**Background**

We make arm-prosthesis components and sell them through dealers and prosthetic workshops. People who have lost the right hand at or above the wrist ask for a myoelectric hand with a cosmetic glove: it opens and closes on two muscle signals, helps the sound hand in daily tasks, and passes for a natural hand. The workshop fits it and replaces worn gloves.

**Goals**

- Pinch with 30 N at the fingertips.
- Open at least 85 mm between the tips, and close from there within 1 s unloaded.
- Carry 5 kg hung on the fingers without the wrist turning.
- Hold its grip without power, yet let the other hand prise it open when the battery is flat.
- Survive a fall onto the fingers.
- Let the wearer turn the hand at the wrist to any angle, without limit; it stays there.
- Look like a five-fingered hand at rest.

**Constraints**

- 500 a year. Making cost, glove included, at most €900.
- At most 500 g with glove.
- Under the glove: at most 155 mm from rear face to fingertips when closed, and 75 mm across the palm.
- Fits existing forearm sockets, which slip over a 45 mm cylinder: 3 mm wall, four radial M4 screws at 90°, 19 mm ahead of the hand's rear face. Leads leave at the rear.
- The socket holds a protected 7.4 V lithium pack (2.8 A at most) with a power switch, and two electrodes that need 5 V and give 0 to 5 V. Plugs have 2.5 mm pitch: one two-pole, two three-pole.
- The hand may draw about 11 W.
- No single electrical fault may leave the motor stalled under full current.
- Worn all day, indoors and out: sweat, dust, splashes, no immersion.

The designer's answer:

**1. What a 30 N pinch asks of the knuckle**

The tips meet 59 mm ahead of the finger pivot and 62 mm ahead of the thumb pivot. The fingers need 30 N × 59 mm = 1.8 N m and the thumb 30 N × 62 mm = 1.86 N m. If one drive moves both, the thumb's share comes back through a link with levers of 14.2 and 10.8 mm: 1.86 × 14.2 / 10.8 = 2.4 N m. The knuckle needs 4.2 N m.

**2. One motor, three rigid digits**

A motor for each digit would allow more grips. Two more motors of 46 g would add 92 g to a hand that I estimate at 440 g, which breaks the 500 g limit before their gears are counted. It also works against the cost aim. So index and middle finger swing as one, the thumb follows through a link, and ring and little finger exist only in the glove.

A fixed thumb would save the link. But 40° of finger swing at 86 mm then opens only 2 × 86 × sin 20° = 59 mm. With the thumb swinging 42° the other way, the tips open about 100 mm. A shoulder on the link meets the pivot sleeve and ends the opening.

**3. The motor lies across the palm**

Motor, planetary stages and lock make a drive 49 mm long and 24 mm in diameter. In line with the forearm it would add 25 mm to a 140 mm hand and break the 155 mm limit. Across the palm, the hand is 66 mm wide over its caps.

**4. A narrow window for the ratio**

The coreless motor gives 7 mN m rated and runs at 8000 rpm unloaded. At 65 % efficiency, 4.2 N m needs at least 920:1. Closing 40° in 1 s allows at most about 1200:1. I choose 1031:1:

- two planetary stages of 5.4:1, module 0.4
- pinion and wheel, 10:52, module 0.5
- pinion and sector, 10:68, module 0.6

Rated torque at the knuckle is 0.007 × 1031 × 0.65 = 4.7 N m. At the 1.5 A current limit it is 8.4 N m, or 60 N of pinch.

A self-locking worm would hold the grip by itself, but passes less than half its power. Even with no other loss it would need over 1200:1, which is too slow.

The sector's teeth carry 8.4 N m / 20.4 mm = 412 N on a 6.5 mm face, a flank pressure of about 1650 MPa. Tempered steel would pit, so both spur stages are case-hardened 16MnCr5.

**5. Holding without power, yielding to force**

A wrap spring in a drum locks the output shaft. Loaded from the fingers, it spreads against the drum; driven by the motor, it winds in and lets go. Its preload of 15 N mm grows about thirtyfold over 11 turns at a friction of 0.05, to 430 N mm. A full grip asks at most 8.4 N m / 35.4 = 237 N mm, and about 210 after gear friction.

A lock that never yields would break in a fall and trap a dead hand. So ring gear and drum are one sleeve, held by a disc spring against a bronze washer, which slips at 0.35 N m. That is 0.35 × 35.4 = 12.4 N m at the knuckle, and about 14 N m with gear friction. Three set screws adjust it on the finished drive.

**6. Digits and frame**

- The fingers are identical 3 mm blades of 7075. They and the sector are pressed onto 8 mm hexagons of a brass sleeve; a cross pin ties them again and carries the link.
- At the current limit the link carries 60 N × 62 / 10.8 = 344 N. It bends the thumb's tail pin with 344 N × 4.9 mm = 1.7 N m, so a class 10.9 screw clamps that pin.
- TPU sleeves of 95 Shore A form the gripping pads.
- Two plates, the motor plate 2.5 mm thick and of 7075-T6, the index plate 3.8 mm and of 6061, stand 30.7 mm apart and carry the pivot shafts, the countershaft and the drive. A pilot on the index plate enters the gear barrel and lines up the output pinion's two bearings.

**7. A wrist that turns for ever**

Detents would hold only at set angles. Friction holds at any: a 625 N disc spring presses two acetal faces, 625 × 0.2 × 12 mm × 2 = 3 N m. The 5 kg load at the pinch point, 48 mm off the axis, asks 2.3 N m. At 2.5 N m the wrist would have only 0.2 N m in hand there, and next to none at the very tips. So the nut is set until the wrist slips at 3 N m, which the spring can give down to a friction of 0.18. A two-way slip ring carries the motor's current, so no wire winds up.

**8. Leads and faults**

The control board sits in the cup behind the wrist. Three flat leads leave through a strain relief. Two motor wires run through the slip ring, the motor plate's notch and a slot in the housing to a plug under the motor cap. The controller cuts a stall after 0.3 s. If it or the bridge fails, a resettable fuse at the motor should trip, unless the battery is weak.

**9. Glove**

The silicone wall is at least 1.5 mm, and thicker at tips, webs and over the sector. Foam on copper wire fills the two idle fingers, which keep the curve they are bent to. Acrylic nails complete it.

**Making, for 500 a year**

- Cup, cover, wrist ring, nut, base, housing, barrel: turned 6061; related seats share a chucking. Base and housing are then milled, the barrel drilled for its set screws.
- Plates, fingers, thumb: milled. Casting dies would have to be repaid over 500 hands a year. Inner corners take cutter radii.
- Pinions, sun, planets, wheel, sector: hobbed, with room for the hob to run out. The ring gear is broached right through.
- Carrier: turned steel. Lock driver: turned and milled bronze. Lock cam: milled and broached.
- Shaft bushes, hub, tail pin, pivot sleeve, spacers, link and tail washers: turned bronze, brass or steel. Pivot shafts and cross pin: ground stainless steel.
- Link, thrust washer, clutch washer: flat, laser-cut.
- Caps and friction bushes: turned acetal, which needs no mould.
- Lock spring and filler wires: bent.
- Digit sleeves, nails, fillers: moulded. Glove: cured over a mandrel and peeled off.
- Boards: flat FR4 with soldered sockets.
- Bought: motor, slip ring, ball bearing, disc springs, planet pins, inserts, plugs, screws.

**Assembly and service**

1. Stack output pinion, clutch spring, lock and planetary stages in the barrel; screw on the motor in its housing; set the clutch.
2. Build the digits on their sleeve and cross pin.
3. Fit drive, countershaft, digits and wheel to the motor plate; close with the index plate.
4. Put wrist ring, washer, spring and nut on the base; set the friction; add slip ring and board.
5. Screw the frame to the base, plug in the motor, snap on its cap.
6. Fit cup, rear cover, sleeves and glove.

The workshop peels off the glove and unsnaps the cap to reach the motor plug. Wrist friction is reset with the cup off; the clutch with index plate and wheel off.

**Check against the brief**

- Pinch 30 N: met by calculation with the tips closed, 33 N at rated torque. On thicker objects, and against the glove's resistance, to be tested.
- Opening 85 mm: met, about 100 mm.
- Closing in 1 s: 0.86 s at no-load speed; to be tested with the glove.
- 5 kg: to be tested at the very tips. Set to 3 N m, the wrist has 3 − 2.3 = 0.7 N m in hand at the pinch point, and about 0.5 at the very tips. It makes the hand stiffer to turn than 2.5 N m would.
- Holding without power: met by calculation; the lock holds 430 N mm and the clutch 350, against at most 237. Prising open takes about 14 N m / 86 mm = 163 N at the tips; to be tested with wearers. Fall: to be tested.
- Endless wrist: met; neither slip ring nor friction faces have a stop.
- Five-fingered look: to be judged on a wearer.
- 500 g: estimated 440 g, above the 390 g I aimed for; to be weighed.
- 155 and 75 mm: met, 140 and 66 mm.
- Socket and plugs: met; 45 mm cup, four M4 screws at 90°, 19 mm from the rear face, plugs of 2.5 mm pitch.
- Supply: met at the current limit, 7.4 V × 1.5 A = 11 W. A stall with the bridge held on draws 7.4 V × 2.4 A = 18 W, which the second cut-off below must end.
- Single fault: missed on a weak battery. The fuse trips from 2.2 A, and a stall draws about 2.4 A, but at 6 V only 2.4 × 6 / 7.4 = 1.9 A. Before release a second cut-off, independent of controller and bridge, must end every stall; its current and time are to be worked out for an empty battery and a hot motor, which together draw least, and tested on both with the bridge held on. The model doesn't have this cut-off yet.
- Sweat, dust, splashes: to be tested. The glove is the only seal.
- €900: not costed; parts and hours are to be priced for 500 a year before release. One motor, identical fingers, and milled plates without dies serve it.

A weak spot to be tested before release:

- The fillet at the foot of the thumb's arm sees an estimated 105 to 145 MPa in a full grip, above the long-life fatigue strength of 6061, about 97 MPa. A crack would drop what the hand holds, so the motor plate is of 7075-T6, with about 159 MPa when bare. That is less than a tenth above the estimate, and the plate's anodising lowers it. So the coated strength is to be worked out, the 3 mm fillet enlarged if it falls short, and the plate is to be tested with repeated full grips.

Weak spots I accept:
- The fingers have about 2 mm of free play at the tips, which a grip takes up.
- Pulling on the glove stretches its thumb side by about 8 %.

design.py (build123d, millimetres) builds the pieces and their assembly, and ends with product, the parts list, where each made piece names the folder of its shop programs. Part 1 of 3:

FILE: design.py
"""Myoelectric right hand with a friction wrist, and its cosmetic glove.

Hand frame: x from the cup's rear face toward the fingertips, y toward the palm, z toward the index finger.
Motor -> two planetary stages -> wrap-spring back-lock -> pinion and wheel -> pinion and sector -> fingers -> link -> thumb.
The ring gear is also the back-lock's drum, and is held by a slip clutch: past its setting the fingers give way, with or without power.
"""
import functools
import math

from build123d import *


def polar(r, angle, about=(0, 0)):
    return about[0] + r * math.cos(math.radians(angle)), about[1] + r * math.sin(math.radians(angle))


def bearing_of(a, b):
    return math.degrees(math.atan2(b[1] - a[1], b[0] - a[0]))


# ---------------------------------------------------------------- sizes
EDGE, LEAD = 0.3, -0.3  # broken edge; in a list of corners, a positive third figure is a radius and a negative one a chamfer
PLAY, RUN, PRESS = 0.1, 0.04, 0.03  # end play; running clearance and interference on a diameter
SUNK_HEAD = {2: 4.4, 3: 6.3}  # countersinks in which ISO 7046 heads lie flush

# Wrist, along x. The cup's outside is the 45 mm face that the forearm socket slips over.
CUP_D, CUP_L, CUP_SEAT, CUP_BORE = 45, 26, 42.6, 42
CUP_SCREW_X, CUP_SCREW_ANGLES, WRIST_SET = 19, (0, 90, 180, 270), 5
CUP_SCREW_L = 10  # the screws also fasten the socket: through its 3 mm wall they reach 5.8 mm into the ring
SET_SCREW_X, SET_SCREW_L, SET_SCREW_ANGLES, COVER_FLANGE = 2.8, 3, (98, 278), 0.8
COVER_SEAT, COVER_L, COVER_FLOOR, COVER_BORE, COVER_GROOVE, RELIEF_HOLE = 40.4, 4.8, 1.2, 36.4, 38.8, 8
RING_X, RING_L, RING_BORE, RING_RECESS = 15.5, 6.8, 19, 0.7
FRICTION_D, FRICTION_T, FRICTION_NECK = 30, 1, 2.9
SPIGOT_D, SPIGOT_X, SPIGOT_PITCH, SPIGOT_FLAT = 16, 9.2, 1, 7
THRUST_D, THRUST_T, NUT_D, NUT_L, TOMMY_HOLE, TOMMY_ANGLES = 31.8, 1, 28, 3.6, (2, 3), (90, 180, 270)
# Disc spring DIN 2093 C 31.5: outside, bore, thickness and fitted height; 1.85 high when free. The nut is turned onto it until the wrist slips at 3 N m (625 N), and locked
WRIST_SPRING = (31.5, 16.3, 0.8, 1.26)
THRUST_X = RING_X + RING_RECESS - FRICTION_T - THRUST_T
NUT_X, FLAT_END = THRUST_X - WRIST_SPRING[3] - NUT_L, RING_X + RING_RECESS - FRICTION_T / 2
DISC_D, DISC_X, HEAD_D = 41.9, RING_X + RING_L + FRICTION_T, 54
SLIP_D, SLIP_X, SLIP_TOP, SLIP_SCREW, WIRE_HOLE = 11, 9.5, 23, 3.9, 3.2
SLIP_SHANK, SLIP_FLAT, SLIP_FLOAT = 4, 1.2, 0.15  # the slip ring's shank slides in a D-hole of the board, which only keeps it from turning and leaves it 0.9 mm of end room
BOARD_D, BOARD_T, POST_L, POST_R, POST_ANGLES, BOARD_CORNER, BRIDGE_SOCKET_AT = 41.4, 1.2, 7, 18.3, (45, 135, 225, 315), 0.5, (15.2, 6.9)
BOARD_X = RING_X - POST_L
SHANK_END = BOARD_X - BOARD_T - EDGE
SOCKET_R, SOCKET_ANGLES = {"battery": 12, "open": 15, "close": 12}, {"battery": 270, "open": 0, "close": 180}
BATTERY_SOCKET, SIGNAL_SOCKET, MOTOR_SOCKET = (6.75, 6.1, 2), (5.8, 4.2, 4.25), (4.2, 4.3, 1.4)  # width, depth and height of Molex Pico-Lock, JST GH and JST ACH

# Gearing, all of it in lithium grease NLGI 1
MODULE, SECTOR_MODULE, BACKLASH, SHIFT = 0.5, 0.6, 0.04, 0.3
PINION_Z, WHEEL_Z, COUNTER_Z, SECTOR_Z = 10, 52, 10, 68
PLANET_MODULE, SUN_Z, PLANET_Z, RING_Z, PLANET_ANGLES = 0.4, 10, 17, 44, (0, 120, 240)
PLANET_R, STAGE = PLANET_MODULE * (SUN_Z + PLANET_Z) / 2, 1 + RING_Z / SUN_Z
RATIO, EFFICIENCY = STAGE**2 * WHEEL_Z / PINION_Z * SECTOR_Z / COUNTER_Z, 0.65  # 1031 : 1

# Axes, all along z
MOTOR = (43, 0)
COUNTER = polar(MODULE * (PINION_Z + WHEEL_Z) / 2, 0, MOTOR)
KNUCKLE = polar(SECTOR_MODULE * (COUNTER_Z + SECTOR_Z) / 2, -46.5, COUNTER)
ARM_ANGLE = 39.5
THUMB = polar(37.5, ARM_ANGLE, MOTOR)
CROSS_R, CROSS_ANGLE, TAIL_R, TAIL_ANGLE = 14.6, 28, 12, 196  # the link's pins, from the knuckle and from the thumb's pivot
CROSS, TAIL = polar(CROSS_R, CROSS_ANGLE), polar(TAIL_R, TAIL_ANGLE)
CROSS_AT, TAIL_AT = polar(CROSS_R, CROSS_ANGLE, KNUCKLE), polar(TAIL_R, TAIL_ANGLE, THUMB)
LINK_L, LINK_W, LINK_T, LINK_EYE = math.dist(CROSS_AT, TAIL_AT), 9, 2.7, 6.5
OPEN, SHUT, PINCH, PINCH_AT = -40, 0.2, 30, (133.9, 44.8)  # the tips open 103 mm, and pinch with 30 N where their sleeves meet

# Levels along z
BLADE, PLATE_T, SECTOR_W = 3, 2.5, 6.5
PLATE_IN, KNUCKLE_IN, INDEX_IN, INDEX_OUT = -9, 21, 21.7, 25.5
PLATE_OUT = PLATE_IN - PLATE_T
MIDDLE_AT, INDEX_AT, LINK_AT = -5.5, 14.5, 9.3
SECTOR_AT, BLADE_TOP = MIDDLE_AT + BLADE, INDEX_AT + BLADE
SECTOR_TOP = SECTOR_AT + BLADE
EAR_OUT, EAR_IN, KNUCKLE_OUT, THUMB_OUT = 3, 6, 24, 22.5

# Frame
ROOT_HALF, LUG_SCREW, LUG_HOLE, LUG_X, LUG_IN = 16.8, (29.7, 12.6), 3.4, 33, 9
WALL_HALF, WALL_IN, WALL_OUT, FOOT_IN, FOOT_X = 13.3, 19.5, 23, 17.5, 29.5
WALL_TOP = MOTOR[0] - PLAY / 2
INDEX_SCREW, PILOT_R, PILOT_L = (37.7, 9.5), 4.6, 5
PIVOT_D, HUB_NECK, BUSH_BORE, BUSH_D, BUSH_L, BUSH_FLANGE, BUSH_T = 4, 6, 3, 4.5, 3.2, 6.5, 0.6
OUTPUT_BUSH_AT = INDEX_IN + 0.5  # the output pinion's bush lies in a recess, so that the wheel's teeth pass clear of its flange
KEY_AF, KEY_ROUND, KEY_CORNER, KEY_PILOT, KEY_PRESS = 8, 9, 0.5, 7.9, 0.02  # hexagons on the pivot sleeve key the sector and both fingers, and carry two thirds of the torque between them
PIVOT_SHANK, PIVOT_SEAT = PIVOT_D - 0.02, PIVOT_D + 0.02  # both pivot shafts are pressed into the motor plate
JOURNAL = BUSH_BORE - 0.05  # a bush closes by 0.015 as it is pressed in
NOSE_D, NOSE_BORE, NOSE_MOUTH = 9, 7, 1.9  # a pilot on the index plate, open toward the wheel, centres the barrel on the output pinion's bush
BOSS_D, BOSS_TOP, BOSS_FLOOR = 6.8, -6.5, -10.5
ARM_FOOT, ARM_HEAD, ARM_T = 26, 31, 4
ARM_BLEND = 3  # the fillet in which the thumb's arm rises from the plate

# Drive, on the motor's axis
MOTOR_D, MOTOR_L, MOTOR_FACE, MOTOR_PILOT, MOTOR_SCREW_R, MOTOR_SCREW_ANGLES, MOTOR_SHAFT, MOTOR_FLAT = 22, 24, -5.1, 7, 6, (60, 180, 300), 2, 0.75
TERMINAL_D, TERMINAL_T, TERMINAL_HOLE, MOTOR_PINS, MOTOR_SOCKET_AT = 19, 0.8, 1, ((0, -7), (0, 7)), (-3, 0)
HOUSING_D, HOUSING_END, SEAM, FLOOR_TOP, BARREL_D, BARREL_THREAD, BARREL_PITCH = 24, -31.8, -4.3, -0.6, 22.8, 21, 0.5
LAND_L, RELIEF_W = 0.8, 0.8  # a plain land behind the thread centres the barrel
FLANGE_D, FLANGE_T, FLANGE_BLEND, FLANGE_SCREW_R, FLANGE_SCREW_ANGLES = 35, 1.7, 0.7, 14.7, (30.5, -30.5, 108, -108)
SLOT_W, SLOT_END = 2.5, -17
BEAD_D, BEAD_L, BEAD_RAMP, BEAD_GAPS, BEAD_GAP, BEAD_CUTTER = 23.3, 1.6, 1, (60, 180, 300), 90, 6  # three lugs in the cap snap into a groove, over ramps of 20 degrees
GEAR_W, CARRIER_T, CARRIER_D, BARREL_BORE, PIN_D, PIN_L, SUN_STUB, SUN_PILOT = 2.5, 2, 15, 20.4, 2.5, 4, 3, 2
CARRIER_AT = GEAR_W + PLAY
STAGE_2_AT = CARRIER_AT + CARRIER_T + PLAY
DRIVER_AT = STAGE_2_AT + GEAR_W + PLAY
# Back-lock. A spring of flat wire is wound 0.7 mm larger than its drum, and drags with 15 N mm. The cam's dog lies between its tangs: turned by the fingers, it unwinds the spring against the drum,
# which at a friction of 0.05 holds 430 N mm, twice the 210 of a full grip. The driver's slot lies outside the tangs: turned by the motor, it winds the spring in at any friction
LOCK_BORE, SPRING_FREE_D, SPRING_W, SPRING_T, SPRING_PITCH, SPRING_TURNS, TANG_BEND, TANG_END = 18.6, 19.3, 0.8, 0.4, 0.41, 11, 1.2, 6.2
# Each tang has 6 degrees to the dog and to the slot, so the angle between the two may be 12 off either way. It is set to within 3 in a gauge of the drum's bore
TANG_ANGLE, TANG_LASH, DOG_ANGLE = 22, 6, 180
# The driver's flange lies on the ring gear's shoulder and carries the spring, a lip on the dog keeps the spring down, and dog and slot reach past both tangs
DRIVER_D, DRIVER_BORE, DRIVER_FLANGE, SLOT_ROOT, CAM_D, CAM_T, DOG_SPAN, DOG_ROOT, DOG_BELOW, LIP_REACH, LIP_T = 15.6, 13.6, (18.3, 0.5), 4.4, 13.45, 3, (5.7, 8), 4.2, 1.9, 9, 0.75
CAM_AT, DRUM_AT = DRIVER_AT + CARRIER_T + PLAY, DRIVER_AT - PLAY / 2
SQUARE_TOP, DRIVER_TOP = CAM_AT + CAM_T + PLAY, CAM_AT + CAM_T + LIP_T
LOCK_TOP = DRIVER_TOP + 1.5 * PLAY
# Slip clutch. A disc spring (1.2 high when free) presses the ring gear onto a bronze washer with 220 N, and turns with it on a ring DIN 988. Three set screws in the barrel's end bear on that ring.
# On the finished drive they are turned in alike until it slips at 0.35 N m, and locked: 0.6 of a turn spans 170 to 340 N, for any friction from 0.14 to 0.07.
CLUTCH_SPRING, CLUTCH_SHIM, CLUTCH_D, CLUTCH_T, CLUTCH_BORE, CLUTCH_HOLE = (20, 10.2, 0.6, 1), (10, 16, 1), 20.2, 0.5, 5.6, 4.2
CLUTCH_SCREW_R, CLUTCH_SCREW_ANGLES, CLUTCH_SCREW_L, CLUTCH_GAP = 6.8, (60, 180, 300), 2, 0.2
RING_AT, RING_D, SHIM_AT = FLOOR_TOP + CLUTCH_T, BARREL_BORE - 0.06, LOCK_TOP + CLUTCH_SPRING[3]
SHIM_TOP, SHIM_BOSS, BOSS_END = SHIM_AT + CLUTCH_SHIM[2], CLUTCH_SHIM[0] - RUN, SQUARE_TOP + PLAY
CEILING = SHIM_TOP + CLUTCH_GAP
BEARING_BORE, BEARING_D, BEARING_W, BEARING_LIP, BEARING_AT, BARREL_END = 4, 8, 3, 6.8, 13.3, 17.5
BEARING_SEAT, BEARING_HOLE, BEARING_TOP = BEARING_BORE + 0.005, BEARING_D - 0.01, BEARING_AT + BEARING_W  # k5 and N7 for ball bearing MR84
CAM_SQUARE, SHAFT_D, WHEEL_SQUARE, WHEEL_ROUND, WHEEL_CORNER, WHEEL_W, WHEEL_HUB_D, WHEEL_HUB_L = 2.8, 4.8, 3.5, 4.4, 0.5, 2.8, 7, 3.7
CAM_HOLE = CAM_SQUARE + PLAY  # the cam slips onto the square, and lies between its shoulder and the driver
WHEEL_HOLE = WHEEL_SQUARE + PLAY  # the wheel slips onto its square too; both holes are hardened as broached
WHEEL_TOP, NOSE_END = INDEX_IN - BUSH_T - PLAY, BEARING_TOP + 0.15
WHEEL_AT = WHEEL_TOP - WHEEL_W
JOURNAL_FOOT, JOURNAL_TOP, COUNTER_TEETH = -10, 24.5, (SECTOR_AT - 0.5, SECTOR_AT + SECTOR_W + 0.5)
KNUCKLE_CAP_SIZE, PIVOT_CAP_SIZE, MOTOR_CAP_D, MOTOR_CAP_L, MOTOR_CAP_T = (11, 8), (9.5, 7), 27, 12, 1.7
SLEEVE_D, SLEEVE_GRIP, FILLER_GRIP = 10, 0.3, 0.04

HAND = Pos(0, 0, 22.7) * Rot(0, 0, -90) * Rot(0, -8, 0) * Rot(-57, 0, 0)
GLOVE = Pos(-94.3, -11.6, 29.8) * Rot(0, 0, -80.8) * Rot(0, -7.3, 0) * Rot(-47.2, 0, 0)

# Glove, in a frame like the hand's. Arm rows: x, y from, y to, z from, z to, fullness. Digit rows: x, y, z, width, depth.
GLOVE_WALL, ARM_EDGES, THUMB_ROWS, THUMB_EDGES = 1.5, 26, (4, 6), (6, 12)
# The mandrel leaves so many times the wall in general, at the tips, in the webs, and in a pad over the sector (behind that y, between those z).
# Its fingers run to the tips, so that the sleeves back the glove's pads
GLOVE_PLAIN, GLOVE_TIPS, GLOVE_WEBS, GLOVE_PAD, GLOVE_PAD_AT = 1.06, 1.6, 2.4, 2.2, (-15, -10, 20)
GLOVE_ARM = [(0, -26, 23, -36, 25, 2.1), (17, -26, 25, -32, 29, 2.1), (35, -26, 26, -28, 29, 2.1), (52, -24, 23, -27, 28, 2.2), (75, -25, 25, -33, 35, 2.3), (98, -29, 19, -41, 38, 2.6)]
GLOVE_FINGERS = [  # little finger first; each with the way that its back faces
    ([(121, -3, -31, 14, 19), (138, 7, -36, 15, 16), (150, 17, -37, 14, 14), (158, 24, -38, 14, 13), (163, 29, -38, 10, 9)], (0, -1, -0.3)),
    ([(127, -8, -14, 17, 22), (150, -1, -19, 19, 20), (168, 13, -21, 17, 17), (176, 25, -21, 17, 16), (181, 31, -22, 12, 10)], (0, -1, -0.1)),
    ([(134, -13, 4, 18, 24), (160, -3, 1, 20, 21), (179, 14, -1, 19, 18), (190, 25, -2, 19, 18), (195, 31, -3, 13, 11)], (0, -1, 0)),
    ([(135, -9, 26, 20, 26), (162, 0, 24, 23, 24), (180, 16, 22, 21, 20), (189, 27, 20, 20, 19), (196, 33, 19, 13, 11)], (0, -1, 0.1)),
]
GLOVE_THUMB = ([(107, 47, 18, 22, 23), (127, 56, 16, 21, 21), (143, 63, 13, 22, 22), (152, 68, 12, 16, 13)], (-0.3, 0.5, 1))
FINGER_NAIL, THUMB_NAIL, NAIL_T = (9.5, 15, 7.5), (12, 17, 11), 1  # width, length, radius of the back
NAIL_SEATS = [(3, 5.5, 0, 14), (3, 7.3, 0, 14), (6, 7.4, 0, 20), (7.5, 7.2, 0, 22), (7, 8.5, 0, 20)]  # from a digit's last joint: forward, high, roll, dip
FILLER_SIZES, FILLER_BEND = [(15, 27), (18, 38)], 80  # root diameter and arc in the little and the ring finger, and the radius of both
FILLER_WIRE_D, FILLER_WIRE_FROM, FILLER_WIRE_ARC = 1.5, 3, 40

CORE_D, MOTOR_WIRE_D, PLUG_T, PLUG_STEPS, PLUG_L, PLUG_PITCH = 1.2, 0.6, 7, (7, 12, 20), 28, 2.5
LEAD_WAYS = {"battery": (2, 2.6), "open": (3, 0.8), "close": (3, 0.8)}  # cores, and how far off the axis they leave the cup
LEADS = {"battery": [(-17, 17, 13), (-36, 22, 8), (-64, 37, 2), (-82, 58, 2), (-92, 75, 3), (-102, 91, PLUG_T / 2)],
         "open": [(-9, 24, 16), (-30, 42, 12), (-46, 52, 9), (-63, 66, 6), (-75, 81, PLUG_T / 2)],
         "close": [(-4, 26, 17), (-18, 56, 12), (-32, 87, 7), (-44, 112, PLUG_T / 2)]}


# ---------------------------------------------------------------- outlines
def strokes(corners):
    """The closed outline through corners (x, y, radius or -chamfer), as lines (from, to) and arcs (from, through, to)."""
    pieces, spots = [], [Vector(c[:2]) for c in corners]
    for k, corner in enumerate(corners):
        here, size = spots[k], corner[2] if len(corner) > 2 else 0
        a, b = (spots[k - 1] - here).normalized(), (spots[(k + 1) % len(spots)] - here).normalized()
        half = math.acos(max(-1, min(1, a.dot(b)))) / 2
        back = size / math.tan(half) if size > 0 else -size
        crown = [here + (a + b).normalized() * (size / math.sin(half) - size)] if size > 0 else []
        pieces.append([here + a * back, *crown, here + b * back])
    path = [s for piece, after in zip(pieces, pieces[1:] + pieces[:1]) for s in (piece, [piece[-1], after[0]])]
    return [[(p.X, p.Y) for p in s] for s in path if (s[0] - s[-1]).length > 1e-6]


def outline(corners, plane=Plane.XY):
    with BuildSketch(plane) as sketch:
        with BuildLine():
            for stroke in strokes(corners):
                (ThreePointArc if len(stroke) == 3 else Line)(*stroke)
        make_face()
    return sketch.sketch


def half_section(profile):
    """The sketch to revolve about z, from corners (diameter, z, radius or -chamfer)."""
    return outline([(d / 2, *rest) for d, *rest in profile], Plane.XZ)


def ring_profile(bore, d, z0, z1, edge=LEAD):
    return [(bore, z0, edge), (d, z0, edge), (d, z1, edge), (bore, z1, edge)]


def ear(before, centre, r, after):
    """Two corners that round an outline anticlockwise about centre, on its way from one corner to the next."""
    start = bearing_of(centre, before) + math.degrees(math.acos(r / math.dist(centre, before[:2])))
    quarter = (bearing_of(centre, after) - math.degrees(math.acos(r / math.dist(centre, after[:2]))) - start) % 360 / 4
    return [(*polar(r / math.cos(math.radians(quarter)), start + k * quarter, centre), r) for k in (1, 3)]


def seat(at, d, z0, z1, leads=(EDGE, EDGE)):
    """The room of a bore along z, with a lead-in at either end."""
    low = [(d + 2 * leads[0], z0), (d, z0 + leads[0])] if leads[0] else [(d, z0)]
    high = [(d, z1 - leads[1]), (d + 2 * leads[1], z1)] if leads[1] else [(d, z1)]
    with BuildPart() as room:
        revolve(half_section([(0, z0), *low, *high, (0, z1)]), Axis.Z)
    return Pos(*at) * room.part


def teeth(module, count, shift=0, z=0, tip=1, root=1.25, backlash=BACKLASH):
    """A wheel of 20 degree involute teeth, one of them on +x."""
    pitch, alpha = module * count / 2, math.radians(20)
    base, top, foot = pitch * math.cos(alpha), pitch + module * (tip + shift), pitch - module * (root - shift)
    involute = lambda a: math.tan(a) - a
    thick = (module * (math.pi / 2 + 2 * shift * math.tan(alpha)) - backlash) / (2 * pitch) + involute(alpha)
    half = lambda r: math.degrees(thick - involute(math.acos(min(1, base / r))))
    start = max(base, foot)
    flank = (start, (start + top) / 2, top)
    with BuildSketch(Plane.XY.offset(z)) as sketch:
        with BuildLine():
            for middle in (360 * k / count for k in range(count)):
                for side in (-1, 1):
                    ThreePointArc(*(polar(r, middle + side * half(r)) for r in flank))
                    if foot < base:
                        Line(polar(foot, middle + side * half(base)), polar(base, middle + side * half(base)))
                ThreePointArc(*(polar(top, middle + side * half(top)) for side in (-1, 0, 1)))
                ThreePointArc(*(polar(foot, middle + 180 / count + side * (180 / count - half(start))) for side in (-1, 0, 1)))
        make_face()
    return sketch.sketch


def meshed(phase, count, toward, other):
    """How far the other wheel is turned, if it lies toward that angle from a wheel that is turned by phase."""
    return toward + 180 + 180 / other - (phase - toward) * count / other


def radial(angle, r, z):
    """A plane on a round face, looking outward."""
    return Plane((*polar(r, angle), z), x_dir=(0, 0, 1), z_dir=(*polar(1, angle), 0))


def flat_edges(part, *levels):
    return [e for z in levels for f in part.faces().filter_by(Axis.Z) if abs(f.center().Z - z) < 1e-6 for e in f.outer_wire().edges()]


def turned(profile):
    with BuildPart() as piece:
        revolve(half_section(profile), Axis.Z)
    return piece.part


# ---------------------------------------------------------------- wrist (the pieces' z is the hand's x)
CUP = [(COVER_SEAT, COVER_FLANGE, LEAD), (CUP_D, COVER_FLANGE, -0.2), (CUP_D, CUP_L, -0.4), (CUP_SEAT, CUP_L, LEAD), (CUP_SEAT, RING_X), (CUP_BORE, RING_X), (CUP_BORE, COVER_L), (COVER_SEAT, COVER_L)]
COVER_D, GROOVE_SPAN = COVER_SEAT - 2 * RUN, (SET_SCREW_X - 1.1, SET_SCREW_X + 1.1)
COVER = [(RELIEF_HOLE, 0, LEAD), (CUP_D, 0, LEAD), (CUP_D, COVER_FLANGE, -0.15), (COVER_D, COVER_FLANGE), (COVER_D, GROOVE_SPAN[0]), (COVER_GROOVE, GROOVE_SPAN[0]), (COVER_GROOVE, GROOVE_SPAN[1]),
         (COVER_D, GROOVE_SPAN[1]), (COVER_D, COVER_L, -0.2), (COVER_BORE, COVER_L, LEAD), (COVER_BORE, COVER_FLOOR, 0.4), (RELIEF_HOLE, COVER_FLOOR, LEAD)]
WRIST_RING = [(RING_BORE, RING_X + RING_RECESS, LEAD), (FRICTION_D + 0.6, RING_X + RING_RECESS), (FRICTION_D + 0.6, RING_X), (CUP_SEAT - RUN, RING_X, -0.15), (CUP_SEAT - RUN, RING_X + RING_L, LEAD),
              (RING_BORE, RING_X + RING_L, LEAD)]
FRICTION_BUSH = [(SPIGOT_D + 0.08, -FRICTION_T, LEAD), (FRICTION_D, -FRICTION_T), (FRICTION_D, 0), (RING_BORE + 0.06, 0), (RING_BORE + 0.06, FRICTION_NECK, LEAD), (SPIGOT_D + 0.08, FRICTION_NECK, LEAD)]
THRUST_BORE, THRUST_FLAT = SPIGOT_D + 2 * PLAY, SPIGOT_FLAT + PLAY
RING_NUT = ring_profile(SPIGOT_D, NUT_D, 0, NUT_L)
BASE = [(SLIP_D + RUN, SPIGOT_X, LEAD), (SPIGOT_D, SPIGOT_X, -0.6), (SPIGOT_D, DISC_X), (DISC_D, DISC_X, LEAD), (DISC_D, CUP_L + EDGE), (CUP_D, CUP_L + EDGE), (HEAD_D, LUG_X),
        (HEAD_D, MOTOR[0]), (WIRE_HOLE, MOTOR[0]), (WIRE_HOLE, SLIP_TOP), (SLIP_D + RUN, SLIP_TOP)]
RADIAL_DEPTH = (CUP_SEAT - RING_BORE) / 2 + 1  # right through


def make_wrist_cup():
    with BuildPart() as cup:
        revolve(half_section(CUP), Axis.Z)
        with Locations(*(radial(a, CUP_D / 2, CUP_SCREW_X) for a in CUP_SCREW_ANGLES)):
            Hole(4.2 / 2, 3)
        with Locations(*(radial(a, CUP_D / 2, SET_SCREW_X) for a in SET_SCREW_ANGLES)):
            Hole(2 / 2, 3)  # M2
    return cup.part


def make_rear_cover():
    return turned(COVER)


def make_wrist_ring():
    with BuildPart() as ring:
        revolve(half_section(WRIST_RING), Axis.Z)
        with Locations(*(radial(a, CUP_SEAT / 2, CUP_SCREW_X) for a in CUP_SCREW_ANGLES)):
            Hole(4 / 2, RADIAL_DEPTH)  # M4
        with Locations(*(polar(POST_R, a) for a in POST_ANGLES)):
            Hole(2 / 2)  # M2, for the board
    return ring.part


def make_friction_bush():
    return turned(FRICTION_BUSH)


def d_section(d, flat):
    """A circle with a flat on +y."""
    with BuildSketch() as section:
        Circle(d / 2)
        with Locations((0, flat + d / 2)):
            Rectangle(d, d, mode=Mode.SUBTRACT)
    return section.sketch


def make_thrust_washer():
    with BuildPart() as washer:
        with BuildSketch():
            Circle(THRUST_D / 2)
            add(d_section(THRUST_BORE, THRUST_FLAT), mode=Mode.SUBTRACT)
        extrude(amount=THRUST_T)
    return washer.part


def make_ring_nut():
    with BuildPart() as nut:
        revolve(half_section(RING_NUT), Axis.Z)
        with Locations(*(radial(a, NUT_D / 2, NUT_L / 2) for a in TOMMY_ANGLES)):  # reached between the board's spacers
            Hole(TOMMY_HOLE[0] / 2, TOMMY_HOLE[1])
        with Locations(radial(0, NUT_D / 2, NUT_L / 2)):
            Hole(2 / 2, NUT_D / 2 - 6)  # M2, for the lock screw
    return nut.part


def tongue(play, root):
    """The edge along which the index plate's shoulder and pilot meet the end of the base's wall, as x and y of the hand."""
    end, half = MOTOR[0] - play, PILOT_R + play
    return [(end, -20), (end, -half, root), (end - PILOT_L, -half, 3), (end - PILOT_L, half, 3), (end, half, root), (end, 20)]


def base_notch():
    return [(y, x, *r) for x, y, *r in (*tongue(PLAY / 2, 1.8), (50, 20), (50, -20))]


def base_lugs():
    """Seen along the wrist: the index wall, its foot, and the two lugs of the motor plate, each with the height of its top."""
    box = lambda x0, x1, y0, y1: [(x0, y0, 0.5), (x1, y0, 0.5), (x1, y1, 0.5), (x0, y1, 0.5)]
    return [(box(-WALL_HALF, WALL_HALF, WALL_IN, WALL_OUT), WALL_TOP), (box(-WALL_HALF, WALL_HALF, FOOT_IN, WALL_OUT), FOOT_X),
            *((box(*span, PLATE_OUT - PLATE_T, PLATE_OUT), LUG_X) for span in ((-ROOT_HALF, -LUG_IN), (LUG_IN, ROOT_HALF)))]


def make_base():
    with BuildPart() as base:
        revolve(half_section(BASE), Axis.Z)
        with BuildSketch(Plane.XY.offset(CUP_L)):
            Circle(HEAD_D)
        extrude(amount=MOTOR[0], mode=Mode.SUBTRACT)
        for corners, top in base_lugs():
            extrude(outline(corners, Plane.XY.offset(CUP_L)), top - CUP_L, dir=(0, 0, 1))
        chamfer(flat_edges(base, WALL_TOP, LUG_X), EDGE)
        revolve(half_section(BASE), Axis.Z, mode=Mode.INTERSECT)  # what overhangs the disc is tapered, and stays clear of the cup's mouth
        with BuildSketch(Plane.XZ.offset(-WALL_IN)):
            add(outline(base_notch()))
            with Locations(*((side * INDEX_SCREW[1], INDEX_SCREW[0]) for side in (-1, 1))):
                Circle(3 / 2)  # M3
        extrude(amount=WALL_IN - WALL_OUT, mode=Mode.SUBTRACT)
        with BuildSketch(Plane.XZ.offset(-PLATE_OUT)):
            with Locations(*((side * LUG_SCREW[1], LUG_SCREW[0]) for side in (-1, 1))):
                Circle(LUG_HOLE / 2)
        extrude(amount=PLATE_T, mode=Mode.SUBTRACT)
        with Locations((0, SPIGOT_FLAT, SPIGOT_X)):  # turns the thrust washer
            Box(SPIGOT_D, SPIGOT_D, FLAT_END - SPIGOT_X, align=(Align.CENTER, Align.MIN, Align.MIN), mode=Mode.SUBTRACT)
        with Locations(*((side * SLIP_SCREW, 0, CUP_L) for side in (-1, 1))):
            CounterSinkHole(2.2 / 2, SUNK_HEAD[2] / 2, CUP_L - SLIP_TOP, 90)
    return base.part


def shank_hole():
    """A D with its flat on +x."""
    with BuildSketch() as hole:
        add(d_section(SLIP_SHANK + 2 * SLIP_FLOAT, SLIP_FLAT + SLIP_FLOAT), rotation=-90)
        fillet(hole.edges().filter_by(GeomType.LINE).vertices(), BOARD_CORNER)
    return hole.sketch


def make_control_board():
    with BuildPart() as board:
        with BuildSketch():
            Circle(BOARD_D / 2)
            with Locations(*(polar(POST_R, a) for a in POST_ANGLES)):
                Circle(2.2 / 2, mode=Mode.SUBTRACT)
            add(shank_hole(), mode=Mode.SUBTRACT)
        extrude(amount=BOARD_T)
    return board.part


# ---------------------------------------------------------------- frame (drawn in the hand's frame)
MOTOR_PLATE = [(CUP_L, -ROOT_HALF, 0.5), (52, -ROOT_HALF, 20), *ear((52, -ROOT_HALF), KNUCKLE, 6, (60.5, -1)), (60.5, -1, 11.5), *ear((60.5, -1), THUMB, 5, (50, ROOT_HALF)), (50, ROOT_HALF, 8), (CUP_L, ROOT_HALF, 0.5),
               (CUP_L, 3), (29.8, 3, 2.1), (29.8, -3, 2.1), (CUP_L, -3)]
ARM = [(-40, PLATE_OUT), (ARM_FOOT, PLATE_OUT), (ARM_HEAD, EAR_OUT), (50, EAR_OUT), (50, EAR_IN), (ARM_HEAD - ARM_T, EAR_IN), (ARM_FOOT - ARM_T, PLATE_IN, ARM_BLEND), (-40, PLATE_IN)]
INDEX_PLATE = [(34.3, -WALL_HALF, 0.5), (60, -14.5, 12), *ear((60, -14.5), KNUCKLE, 5.5, (73.2, -7.5)), (73.2, -7.5, 3), (76.6, 0, 13), (73, 7.5, 3), *ear((73, 7.5), THUMB, 5, (54.5, WALL_HALF)),
               (54.5, WALL_HALF, 12), (34.3, WALL_HALF, 0.5), (34.3, 6.5, 2.1), (30, 0, 8), (34.3, -6.5, 2.1)]
THUMB_STEP = [(55, 24), (85, 11.7), (85, 35), (55, 35)]
THUMB_PAD = [(56, 21.5), (85, 9), (85, 35), (56, 35)]
KNUCKLE_STEP = 7.5
REBATE = [(25, -20), *tongue(0, 1.6), (25, 20)]
BUSH = [(BUSH_BORE, -BUSH_T, -0.2), (BUSH_FLANGE, -BUSH_T), (BUSH_FLANGE, 0), (BUSH_D + PRESS, 0), (BUSH_D + PRESS, BUSH_L, -0.2), (BUSH_BORE, BUSH_L, -0.2)]
NOSE = [(NOSE_BORE, NOSE_END), (NOSE_D - RUN, NOSE_END, -0.2), (NOSE_D - RUN, INDEX_IN), (NOSE_BORE, INDEX_IN)]
LUG_SCREWS = [(LUG_SCREW[0], side * LUG_SCREW[1]) for side in (-1, 1)]
INDEX_SCREWS = [(INDEX_SCREW[0], side * INDEX_SCREW[1]) for side in (-1, 1)]
FLANGE_SCREWS = [polar(FLANGE_SCREW_R, a, MOTOR) for a in FLANGE_SCREW_ANGLES]


def make_motor_plate():
    with BuildPart() as plate:
        extrude(outline(MOTOR_PLATE, Plane.XY.offset(PLATE_OUT)), EAR_IN - PLATE_OUT, dir=(0, 0, 1))
        chamfer(flat_edges(plate, PLATE_OUT), EDGE)
        extrude(outline(ARM, Plane(MOTOR, x_dir=polar(1, ARM_ANGLE), z_dir=polar(1, ARM_ANGLE - 90))), 50, both=True, mode=Mode.INTERSECT)
        with Locations(*((*at, PLATE_IN) for at in (COUNTER, *LUG_SCREWS))):
            Cylinder(BOSS_D / 2, BOSS_TOP - PLATE_IN, align=(Align.CENTER, Align.CENTER, Align.MIN))
        add([seat(MOTOR, HOUSING_D + RUN, PLATE_OUT, PLATE_IN, (EDGE, 0)), seat(KNUCKLE, PIVOT_D, PLATE_OUT, PLATE_IN), seat(THUMB, PIVOT_D, EAR_OUT, EAR_IN), seat(COUNTER, BUSH_D, BOSS_FLOOR, BOSS_TOP, (0, EDGE))], mode=Mode.SUBTRACT)
        with Locations(*LUG_SCREWS):
            Hole(3 / 2)  # M3
        with Locations(*FLANGE_SCREWS):
            Hole(2 / 2)  # M2
    return plate.part


def make_index_plate():
    with BuildPart() as nose:
        revolve(half_section(NOSE), Axis.Z)
        split(bisect_by=Plane.YZ.offset(NOSE_MOUTH), keep=Keep.BOTTOM)
    with BuildPart() as plate:
        extrude(outline(INDEX_PLATE, Plane.XY.offset(INDEX_IN)), INDEX_OUT - INDEX_IN, dir=(0, 0, 1))
        chamfer(flat_edges(plate, INDEX_OUT), EDGE)
        with BuildSketch(Plane.XY.offset(INDEX_IN)):
            add(outline(INDEX_PLATE))
            add(outline(THUMB_PAD), mode=Mode.INTERSECT)
        extrude(amount=INDEX_IN - BLADE_TOP - PLAY, dir=(0, 0, -1))
        with BuildSketch(Plane.XY.offset(INDEX_IN)):
            add(outline(INDEX_PLATE))
            with Locations(KNUCKLE):
                Circle(KNUCKLE_STEP, mode=Mode.INTERSECT)
        extrude(amount=INDEX_IN - KNUCKLE_IN, dir=(0, 0, -1))
        with Locations(MOTOR):
            add(nose.part)
        extrude(outline(REBATE, Plane.XY.offset(INDEX_IN)), WALL_OUT - INDEX_IN, dir=(0, 0, 1), mode=Mode.SUBTRACT)
        extrude(outline(THUMB_STEP, Plane.XY.offset(THUMB_OUT)), 5, dir=(0, 0, 1), mode=Mode.SUBTRACT)
        add([seat(KNUCKLE, 2 * KNUCKLE_STEP, KNUCKLE_OUT, INDEX_OUT, (0, 0)), seat(KNUCKLE, PIVOT_D, KNUCKLE_IN, KNUCKLE_OUT), seat(THUMB, PIVOT_D, BLADE_TOP + PLAY, THUMB_OUT),
             seat(MOTOR, NOSE_BORE, INDEX_IN, OUTPUT_BUSH_AT, (0, 0)), seat(MOTOR, BUSH_D, OUTPUT_BUSH_AT, INDEX_OUT), seat(COUNTER, BUSH_D, INDEX_IN, INDEX_OUT)], mode=Mode.SUBTRACT)
        with Locations(*((*at, INDEX_OUT) for at in INDEX_SCREWS)):
            CounterSinkHole(3.2 / 2, SUNK_HEAD[3] / 2, counter_sink_angle=90)
    return plate.part


def make_shaft_bush():
    return turned(BUSH)


# ---------------------------------------------------------------- drive (about the motor's axis, or the countershaft's)
FLANGE_AT, LAND_TOP, MOTOR_REAR = PLATE_OUT - FLANGE_T, SEAM + LAND_L, MOTOR_FACE - MOTOR_L
RELIEF_D, RELIEF_TOP = BARREL_THREAD - 0.8, LAND_TOP + RELIEF_W
CAP_DEPTH = MOTOR_CAP_L - MOTOR_CAP_T
CAP_BORE, CAP_GROOVE = HOUSING_D + PLAY, (BEAD_D - RUN, HOUSING_END + CAP_DEPTH - BEAD_L, HOUSING_END + CAP_DEPTH)
HOUSING = [(MOTOR_D + PLAY, HOUSING_END, -0.2), (HOUSING_D, HOUSING_END, LEAD), (HOUSING_D, CAP_GROOVE[1] - BEAD_RAMP), CAP_GROOVE[:2], CAP_GROOVE[::2], (HOUSING_D, CAP_GROOVE[2]), (HOUSING_D, FLANGE_AT, FLANGE_BLEND),
           (FLANGE_D, FLANGE_AT, LEAD), (FLANGE_D, PLATE_OUT), (HOUSING_D, PLATE_OUT), (HOUSING_D, SEAM, LEAD), (BARREL_THREAD, SEAM), (BARREL_THREAD, LAND_TOP),
           (RELIEF_D, LAND_TOP), (RELIEF_D, RELIEF_TOP), (BARREL_THREAD, RELIEF_TOP), (BARREL_THREAD, FLOOR_TOP, LEAD), (MOTOR_PILOT + RUN, FLOOR_TOP), (MOTOR_PILOT + RUN, MOTOR_FACE), (MOTOR_D + PLAY, MOTOR_FACE)]
FLANGE_FLAT, FLANGE_SINK = LUG_X + 0.4 - MOTOR[0], 3.9
MOTOR_SCREWS = [polar(MOTOR_SCREW_R, a) for a in MOTOR_SCREW_ANGLES]
THREAD_SPAN = (LAND_TOP + 0.3, FLOOR_TOP + 0.5)
BARREL = [(BARREL_THREAD + RUN, SEAM, -0.15), (BARREL_D, SEAM, -0.2), (BARREL_D, BARREL_END, LEAD), (NOSE_D, BARREL_END, LEAD), (NOSE_D, BEARING_TOP), (BEARING_HOLE, BEARING_TOP, -0.2), (BEARING_HOLE, BEARING_AT),
          (BEARING_LIP, BEARING_AT), (BEARING_LIP, BOSS_END), (BARREL_BORE, BOSS_END), (BARREL_BORE, THREAD_SPAN[1] + 0.5), (BARREL_THREAD, THREAD_SPAN[1]), (BARREL_THREAD, THREAD_SPAN[0]), (BARREL_THREAD + RUN, THREAD_SPAN[0])]
CLUTCH_ROOM = [(SHIM_BOSS - 0.4, BOSS_END), (BARREL_BORE, BOSS_END), (BARREL_BORE, CEILING), (SHIM_BOSS, CEILING), (SHIM_BOSS, BOSS_END + 0.2)]
RING_BLANK = PLANET_MODULE * (RING_Z - 2)
RING_LAND = BOSS_END - 0.2  # beyond it the drum tapers, and stays clear of the barrel
RING_GEAR = [(RING_BLANK, RING_AT), (RING_D, RING_AT, -0.2), (RING_D, RING_LAND), (RING_D - PLAY, LOCK_TOP), (LOCK_BORE, LOCK_TOP, LEAD), (LOCK_BORE, DRUM_AT), (RING_BLANK, DRUM_AT)]
CLUTCH_SCREWS = [polar(CLUTCH_SCREW_R, a) for a in CLUTCH_SCREW_ANGLES]
CARRIER = ring_profile(SUN_STUB, CARRIER_D, 0, CARRIER_T, -0.15)
DRIVER_H, SPRING_R = DRIVER_TOP - DRIVER_AT, (LOCK_BORE - SPRING_W) / 2
DRIVER = [(SUN_PILOT, 0, -0.2), (DRIVER_FLANGE[0], 0, -0.15), DRIVER_FLANGE, (DRIVER_D, DRIVER_FLANGE[1]), (DRIVER_D, DRIVER_H, -0.2), (DRIVER_BORE, DRIVER_H, -0.2), (DRIVER_BORE, CARRIER_T), (SUN_PILOT, CARRIER_T)]


def flank(x, way):
    """The y of the face that a tang meets when it has used up its lash: the slot's (way 1) or the dog's (-1)."""
    angle = math.radians(TANG_ANGLE + way * TANG_LASH)
    return x * math.tan(angle) + way * SPRING_W / 2 / math.cos(angle)


DRIVER_SLOT = [(-DRIVER_D, -flank(DRIVER_D, 1)), (-SLOT_ROOT, -flank(SLOT_ROOT, 1), 1.6), (-SLOT_ROOT, flank(SLOT_ROOT, 1), 1.6), (-DRIVER_D, flank(DRIVER_D, 1))]
DOG, DOG_LIP = ([(x, side * flank(x, -1), 0.5) for x, side in ((DOG_SPAN[0], -1), (reach, -1), (reach, 1), (DOG_SPAN[0], 1))] for reach in (DOG_SPAN[1], LIP_REACH))
TANG_ROOMS = [[(DOG_ROOT, side * flank(DOG_ROOT, -1), 1.1), (CAM_D, side * flank(CAM_D, -1)), (CAM_D, side * CAM_D), (DOG_ROOT, side * CAM_D)] for side in (-1, 1)]
TANG_SWEEP = math.degrees(math.asin(TANG_BEND / (SPRING_R - TANG_BEND)))  # from a tang to where its bend joins the coil
TANG_ROOT, SPRING_ARC = polar(SPRING_R - TANG_BEND, TANG_SWEEP)[0], 360 * SPRING_TURNS - 2 * (TANG_ANGLE + TANG_SWEEP)
SPRING_AT, SPRING_H = DRIVER_AT + DRIVER_FLANGE[1] + SPRING_PITCH / 2, SPRING_PITCH * SPRING_ARC / 360
tip_of = lambda module, count, shift: module * (count + 2 + 2 * shift)
SUN_TIP, PIN_HOLE = tip_of(PLANET_MODULE, SUN_Z, SHIFT), PIN_D - 0.02
PINION_BORE, PINION_FLAT, PINION_LEAD = MOTOR_SHAFT + 0.03, MOTOR_FLAT + 0.02, 0.4  # a slip fit, bonded with retaining compound
MOTOR_PINION = ring_profile(2 * MOTOR_FLAT, SUN_TIP, 0, GEAR_W, 0)
SUN = [(0, -CARRIER_T), (SUN_STUB + PRESS, -CARRIER_T, -0.2), (SUN_STUB + PRESS, 0), (SUN_TIP, 0), (SUN_TIP, GEAR_W), (SUN_PILOT - RUN, GEAR_W), (SUN_PILOT - RUN, GEAR_W + CARRIER_T, -0.2), (0, GEAR_W + CARRIER_T)]
PLANET = ring_profile(PIN_D + RUN, tip_of(PLANET_MODULE, PLANET_Z, -SHIFT), 0, GEAR_W, 0)
OUTPUT_TIP, COUNTER_TIP, WHEEL_TIP = tip_of(MODULE, PINION_Z, SHIFT), tip_of(SECTOR_MODULE, COUNTER_Z, SHIFT), tip_of(MODULE, WHEEL_Z, -SHIFT)
OUTPUT_PINION = [(0, CAM_AT + PLAY), (BEARING_SEAT, CAM_AT + PLAY, LEAD), (BEARING_SEAT, BEARING_TOP), (4.9, BEARING_TOP), (OUTPUT_TIP, BEARING_TOP + 0.7), (OUTPUT_TIP, WHEEL_TOP),
                 (JOURNAL, WHEEL_TOP), (JOURNAL, JOURNAL_TOP, LEAD), (0, JOURNAL_TOP)]
COUNTER_FOOT, WHEEL_SEAT = BOSS_TOP + BUSH_T + PLAY, WHEEL_AT - WHEEL_HUB_L
COUNTERSHAFT = [(0, JOURNAL_FOOT), (JOURNAL, JOURNAL_FOOT, LEAD), (JOURNAL, COUNTER_FOOT), (SHAFT_D, COUNTER_FOOT), (SHAFT_D, COUNTER_TEETH[0]), (COUNTER_TIP, COUNTER_TEETH[0]),
                (COUNTER_TIP, COUNTER_TEETH[1], LEAD), (SHAFT_D, COUNTER_TEETH[1]), (SHAFT_D, WHEEL_SEAT), (WHEEL_ROUND, WHEEL_SEAT), (WHEEL_ROUND, WHEEL_TOP, LEAD), (JOURNAL, WHEEL_TOP),
                (JOURNAL, JOURNAL_TOP, LEAD), (0, JOURNAL_TOP)]
WHEEL = [(WHEEL_SQUARE, -WHEEL_HUB_L, LEAD), (WHEEL_HUB_D, -WHEEL_HUB_L, -0.2), (WHEEL_HUB_D, 0, 0.5), (WHEEL_TIP, 0), (WHEEL_TIP, WHEEL_W), (WHEEL_SQUARE, WHEEL_W)]
MOTOR_CAP = [(0, -MOTOR_CAP_T), (MOTOR_CAP_D, -MOTOR_CAP_T, 2), (MOTOR_CAP_D, CAP_DEPTH, 0.5), (CAP_BORE - RUN, CAP_DEPTH), (BEAD_D, CAP_DEPTH - BEAD_RAMP), (BEAD_D, CAP_DEPTH - BEAD_L),
             (CAP_BORE, CAP_DEPTH - BEAD_L), (CAP_BORE, 0), (0, 0)]


def make_motor_housing():
    with BuildPart() as housing:
        revolve(half_section(HOUSING), Axis.Z)
        with BuildSketch(Plane.XY.offset(FLANGE_AT)):  # the flange is trimmed to the plate and clears the base's lugs
            Circle(FLANGE_D)
            add(outline([(FLANGE_FLAT, -ROOT_HALF), (FLANGE_D, -ROOT_HALF), (FLANGE_D, ROOT_HALF), (FLANGE_FLAT, ROOT_HALF)]), mode=Mode.SUBTRACT)
            Circle(HOUSING_D / 2, mode=Mode.SUBTRACT)
        extrude(amount=FLANGE_T, both=True, mode=Mode.SUBTRACT)
        with Locations(*(Pos(*polar(FLANGE_SCREW_R, a), FLANGE_AT) * Rot(180, 0, 0) for a in FLANGE_SCREW_ANGLES)):
            CounterSinkHole(2.2 / 2, FLANGE_SINK / 2, FLANGE_T, 90)
        with Locations(*((*at, FLOOR_TOP) for at in MOTOR_SCREWS)):
            CounterSinkHole(2.2 / 2, SUNK_HEAD[2] / 2, FLOOR_TOP - MOTOR_FACE, 90)
        with BuildSketch(radial(180, HOUSING_D / 2, HOUSING_END)):  # way in for the motor's leads
            SlotOverall(2 * (SLOT_END - HOUSING_END), SLOT_W)
        extrude(amount=-2, mode=Mode.SUBTRACT)
    return housing.part


def make_terminal_board():
    with BuildPart() as board:
        with BuildSketch():
            Circle(TERMINAL_D / 2)
            with Locations(*MOTOR_PINS):
                Circle(TERMINAL_HOLE / 2, mode=Mode.SUBTRACT)
        extrude(amount=TERMINAL_T)
    return board.part


def make_gear_barrel():
    with BuildPart() as barrel:
        revolve(half_section(BARREL), Axis.Z)
        revolve(half_section(CLUTCH_ROOM), Axis.Z, mode=Mode.SUBTRACT)
        with Locations(*((*at, BARREL_END) for at in CLUTCH_SCREWS)):
            Hole(2 / 2, BARREL_END - CEILING)  # M2
    return barrel.part


def make_clutch_washer():
    """The ring gear slips on its rim, and the first planets run on its face."""
    with BuildPart() as washer:
        with BuildSketch():
            Circle(CLUTCH_D / 2)
            Circle(CLUTCH_BORE / 2, mode=Mode.SUBTRACT)
            with Locations(*MOTOR_SCREWS):
                Circle(CLUTCH_HOLE / 2, mode=Mode.SUBTRACT)
        extrude(amount=CLUTCH_T)
    return washer.part


def ring_gaps():
    return teeth(PLANET_MODULE, RING_Z, -SHIFT, tip=1.25, root=0.7, backlash=-BACKLASH)

def make_ring_gear():
    with BuildPart() as ring:
        revolve(half_section(RING_GEAR), Axis.Z)
        extrude(ring_gaps(), DRUM_AT, both=True, mode=Mode.SUBTRACT)
    return ring.part


def make_motor_pinion():
    with BuildPart() as pinion:
        extrude(teeth(PLANET_MODULE, SUN_Z, SHIFT), GEAR_W)
        extrude(d_section(PINION_BORE, PINION_FLAT), GEAR_W, mode=Mode.SUBTRACT)
        add(seat((0, 0), MOTOR_PINION[0][0], 0, GEAR_W, (PINION_LEAD, PINION_LEAD)), mode=Mode.SUBTRACT)
    return pinion.part


def make_sun():
    with BuildPart() as sun:
        revolve(half_section(SUN), Axis.Z)
        with BuildSketch():
            Circle(SUN_TIP)
            add(teeth(PLANET_MODULE, SUN_Z, SHIFT, tip=1.1), mode=Mode.SUBTRACT)
        extrude(amount=GEAR_W, mode=Mode.SUBTRACT)
    return sun.part


def make_planet():
    with BuildPart() as planet:
        extrude(teeth(PLANET_MODULE, PLANET_Z, -SHIFT), GEAR_W)
        add(seat((0, 0), PLANET[0][0], 0, GEAR_W, (0.2, 0.2)), mode=Mode.SUBTRACT)
    return planet.part


def make_carrier():
    with BuildPart() as carrier:
        revolve(half_section(CARRIER), Axis.Z)
        with PolarLocations(PLANET_R, len(PLANET_ANGLES)):
            Hole(PIN_HOLE / 2)
    return carrier.part


def make_lock_driver():
    """Carrier of the second stage. Either way, a flank of its slot takes a tang along, and drives the cam's dog through it."""
    with BuildPart() as driver:
        revolve(half_section(DRIVER), Axis.Z)
        extrude(outline(DRIVER_SLOT), DRIVER_H, dir=(0, 0, 1), mode=Mode.SUBTRACT)
        with PolarLocations(PLANET_R, len(PLANET_ANGLES)):
            Hole(PIN_HOLE / 2)
    return driver.part


def make_lock_cam():
    """A disc that centres the driver, with a dog that is longer than the spring and has a lip over it."""
    with BuildPart() as cam:
        with BuildSketch():
            Circle(CAM_D / 2)
            add([outline(corners) for corners in TANG_ROOMS], mode=Mode.SUBTRACT)
            add(outline(DOG))
        extrude(amount=CAM_T, dir=(0, 0, 1))
        extrude(outline(DOG), DOG_BELOW, dir=(0, 0, -1))
        extrude(outline(DOG_LIP, Plane.XY.offset(CAM_T)), LIP_T, dir=(0, 0, 1))
        Box(CAM_HOLE, CAM_HOLE, 4 * CAM_T, mode=Mode.SUBTRACT)
        add(seat((0, 0), CAM_SQUARE, 0, CAM_T, (0, 0.5)), mode=Mode.SUBTRACT)
    return cam.part


def make_lock_spring():
    """Close-wound flat wire as it lies in the drum, with both ends bent in toward the axis."""
    with BuildPart() as spring:
        with BuildSketch(Plane.XZ.rotated((0, 0, TANG_ANGLE + TANG_SWEEP))):
            with Locations((SPRING_R, 0)):
                Rectangle(SPRING_W, SPRING_T)
        sweep(path=Edge.make_helix(SPRING_PITCH, SPRING_H, SPRING_R).rotate(Axis.Z, TANG_ANGLE + TANG_SWEEP), is_frenet=True)
        for side, z in ((1, 0), (-1, SPRING_H)):
            with BuildLine():
                tang = Line(*((*polar(r, side * TANG_ANGLE), z) for r in (TANG_END, TANG_ROOT)))
                TangentArc(tang @ 1, (*polar(SPRING_R, side * (TANG_ANGLE + TANG_SWEEP)), z), tangent=tang % 1)
            with BuildSketch(radial(side * TANG_ANGLE, TANG_END, z)):
                Rectangle(SPRING_T, SPRING_W)
            sweep()
    return spring.part


def pinion_shaft(profile, module, count, cut, square, flats):
    with BuildPart() as shaft:
        revolve(half_section(profile), Axis.Z)
        with BuildSketch(Plane.XY.offset(cut[0])):
            Circle(SHAFT_D)
            add(teeth(module, count, SHIFT, tip=1.1), mode=Mode.SUBTRACT)
        extrude(amount=cut[1] - cut[0], mode=Mode.SUBTRACT)
        with BuildSketch(Plane.XY.offset(flats[0])):
            Circle(SHAFT_D)
            Rectangle(square, square, mode=Mode.SUBTRACT)
        extrude(amount=flats[1] - flats[0], mode=Mode.SUBTRACT)
    return shaft.part


def make_output_pinion():
    return pinion_shaft(OUTPUT_PINION, MODULE, PINION_Z, (BEARING_TOP, WHEEL_TOP), CAM_SQUARE, (CAM_AT, SQUARE_TOP))


def make_countershaft():
    return pinion_shaft(COUNTERSHAFT, SECTOR_MODULE, COUNTER_Z, COUNTER_TEETH, WHEEL_SQUARE, (WHEEL_SEAT, WHEEL_TOP))


def make_wheel():
    with BuildPart() as wheel:
        revolve(half_section(WHEEL), Axis.Z)
        with BuildSketch():
            Circle(WHEEL_TIP)
            add(teeth(MODULE, WHEEL_Z, -SHIFT, tip=1.1), mode=Mode.SUBTRACT)
        extrude(amount=WHEEL_W, mode=Mode.SUBTRACT)
        with BuildSketch():
            RectangleRounded(WHEEL_HOLE, WHEEL_HOLE, WHEEL_CORNER)
        extrude(amount=WHEEL_HUB_L, both=True, mode=Mode.SUBTRACT)
    return wheel.part


def make_motor_cap():
    with BuildPart() as cap:
        revolve(half_section(MOTOR_CAP), Axis.Z)
        with BuildSketch(Plane.XY.offset(CAP_DEPTH)):
            for angle in BEAD_GAPS:
                SlotArc(Edge.make_circle((CAP_BORE - BEAD_CUTTER) / 2, start_angle=angle - BEAD_GAP / 2, end_angle=angle + BEAD_GAP / 2), BEAD_CUTTER)
        extrude(amount=-2 * BEAD_L, mode=Mode.SUBTRACT)
    return cap.part


# ---------------------------------------------------------------- digits (about their own pivots)
FINGER = [*ear((14.5, 11.9), (0, 0), 6.8, (42.4, 5.8)), (42.4, 5.8, 2), (61, 33.5, 3), (61.5, 50.5, 1), (55.3, 48, 1), (52.5, 35, 5), (36, 14.4, 5), (14.5, 11.9, 10)]
THUMB_BLADE = [(1.9, -7.4, 5), (17.7, 6, 20), (39.6, 19, 5), (57.2, 20.7, 1), (59.5, 24.7, 1), (55.4, 26.7, 3), (38.7, 28.2, 3), *ear((38.7, 28.2), TAIL, 5, (1.9, -7.4))]
# Sleeve rows, from the mouth to the tip: a point on the back, one on the pad, thickness, bevel.
FINGER_SLEEVE = [((24, -1.6), (31.5, 15.8), 8.4, 2), ((44.6, 3.6), (35.2, 16.8), 9.6, 2.4), ((63.4, 33.4), (50, 36.6), 9.3, 2.4), ((64, 58.5), (56.2, 55.5), 8.4, 2.2), ((63.6, 63), (59.4, 61.6), 5, 1.4)]
THUMB_SLEEVE = [((7.5, 14.2), (17.5, 3.6), 8.8, 2), ((38.6, 30.2), (40.2, 17.2), 8.8, 2.2), ((60, 28.8), (59.5, 19.2), 8.2, 2.2), ((66, 28.4), (64.8, 23.8), 5, 1.4)]
# The teeth end in a round nose, which is what the glove lies on: the angles at which the arc begins, leaves for the nose, and would end.
SECTOR_TIP, SECTOR_ARC, SECTOR_NOSE, SECTOR_RIM, SECTOR_BLEND = tip_of(SECTOR_MODULE, SECTOR_Z, -SHIFT) / 2, (120, 190, 197), 3, 17.6, 0.5
off_rim = lambda touches, angle: polar(SECTOR_TIP / math.cos(math.radians(angle - touches)), angle)
SECTOR = [(*off_rim(SECTOR_ARC[0], sum(SECTOR_ARC[:2]) / 2), SECTOR_TIP), (*off_rim(*SECTOR_ARC[1:]), SECTOR_NOSE), (5.5, -8.2, 8),
          *ear((5.5, -8.2), CROSS, 4.2, polar(8, SECTOR_ARC[0])), (*polar(8, SECTOR_ARC[0]), 6), polar(SECTOR_TIP, SECTOR_ARC[0])]
PIVOT_SLEEVE = [(PIVOT_D + 0.02, MIDDLE_AT, -0.2), (KEY_PILOT, MIDDLE_AT), (KEY_ROUND, MIDDLE_AT + EDGE), (KEY_ROUND, SECTOR_TOP), (SLEEVE_D, SECTOR_TOP, -0.2), (SLEEVE_D, INDEX_AT, -0.2), (KEY_ROUND, INDEX_AT),
                (KEY_ROUND, BLADE_TOP - EDGE), (KEY_PILOT, BLADE_TOP), (PIVOT_D + 0.02, BLADE_TOP, -0.2)]
KEY_SPANS = [(MIDDLE_AT, SECTOR_TOP), (INDEX_AT, BLADE_TOP)]
PIVOT_SPACER = ring_profile(PIVOT_D + 0.1, 13, 0, MIDDLE_AT - PLATE_IN - PLAY)
WASHER_AT = LINK_AT + LINK_T + PLAY / 2
CROSS_SPACER = [(PIVOT_D + 0.02, SECTOR_TOP, -0.2), (10, SECTOR_TOP, LEAD), (10, LINK_AT - PLAY / 2, LEAD), (LINK_EYE - RUN, LINK_AT - PLAY / 2), (LINK_EYE - RUN, WASHER_AT, -0.2), (PIVOT_D + 0.02, WASHER_AT, -0.2)]
LINK_WASHER = ring_profile(PIVOT_D + 0.1, LINK_W, 0, INDEX_AT - WASHER_AT, -0.2)
THUMB_HUB = [(PIVOT_D + 0.02, EAR_IN + PLAY, LEAD), (12, EAR_IN + PLAY, LEAD), (12, INDEX_AT), (HUB_NECK + PRESS, INDEX_AT), (HUB_NECK + PRESS, BLADE_TOP, LEAD), (PIVOT_D + 0.02, BLADE_TOP, -0.2)]
TAIL_WASHER = ring_profile(LINK_EYE + 0.1, LINK_W, 0, INDEX_AT - WASHER_AT - PLAY / 2, -0.2)
TAIL_SEAT, TAIL_HOLE, TAIL_THREAD, TAIL_SINK = 1, 6.2, 5.3, 6.7  # the pin is drawn into a seat in the thumb by a screw of class 10.9, tightened to 2 N m
TAIL_RECESS = (2.8, 2, 0.6, 0.8)  # the screw's T10 recess: over and between its lobes, their radius, and its depth
TAIL_END = INDEX_AT + TAIL_SEAT
TAIL_HEAD, TAIL_FACE, TAIL_DIMPLE = 7.2, LINK_AT - 0.9, (4, 0.25)
TAIL_PIN = [(0, TAIL_FACE + TAIL_DIMPLE[1]), (TAIL_DIMPLE[0], TAIL_FACE + TAIL_DIMPLE[1]), (TAIL_DIMPLE[0], TAIL_FACE), (TAIL_HEAD, TAIL_FACE, LEAD), (TAIL_HEAD, LINK_AT - PLAY / 2),
            (LINK_EYE - RUN, LINK_AT - PLAY / 2), (LINK_EYE - RUN, TAIL_END, -0.2), (3, TAIL_END), (3, TAIL_END - TAIL_HOLE), (0, TAIL_END - TAIL_HOLE)]
CAP_THREAD, CAP_HOLE, INSERT_HOLE, NUT_THREAD, THREAD_RUN, RELIEF, SPRING_WASHER_T = 4.4, 5.4, 4, 5, 0.5, (2.3, 1), 0.9
KNUCKLE_CAP, PIVOT_CAP = ([(INSERT_HOLE, 0), (d, 0, 1.2), (d, length, 0.38 * d), (0, length), (0, CAP_HOLE), (INSERT_HOLE, CAP_HOLE)] for d, length in (KNUCKLE_CAP_SIZE, PIVOT_CAP_SIZE))


def stud(d, shoulder, length):
    """An M3 end with its relief, from a pin's shoulder outward."""
    way = math.copysign(1, length)
    return [(d, shoulder, -0.2), (RELIEF[0], shoulder), (RELIEF[0], shoulder + way * RELIEF[1]), (3, shoulder + way * RELIEF[1]), (3, shoulder + length, -0.35), (0, shoulder + length)]
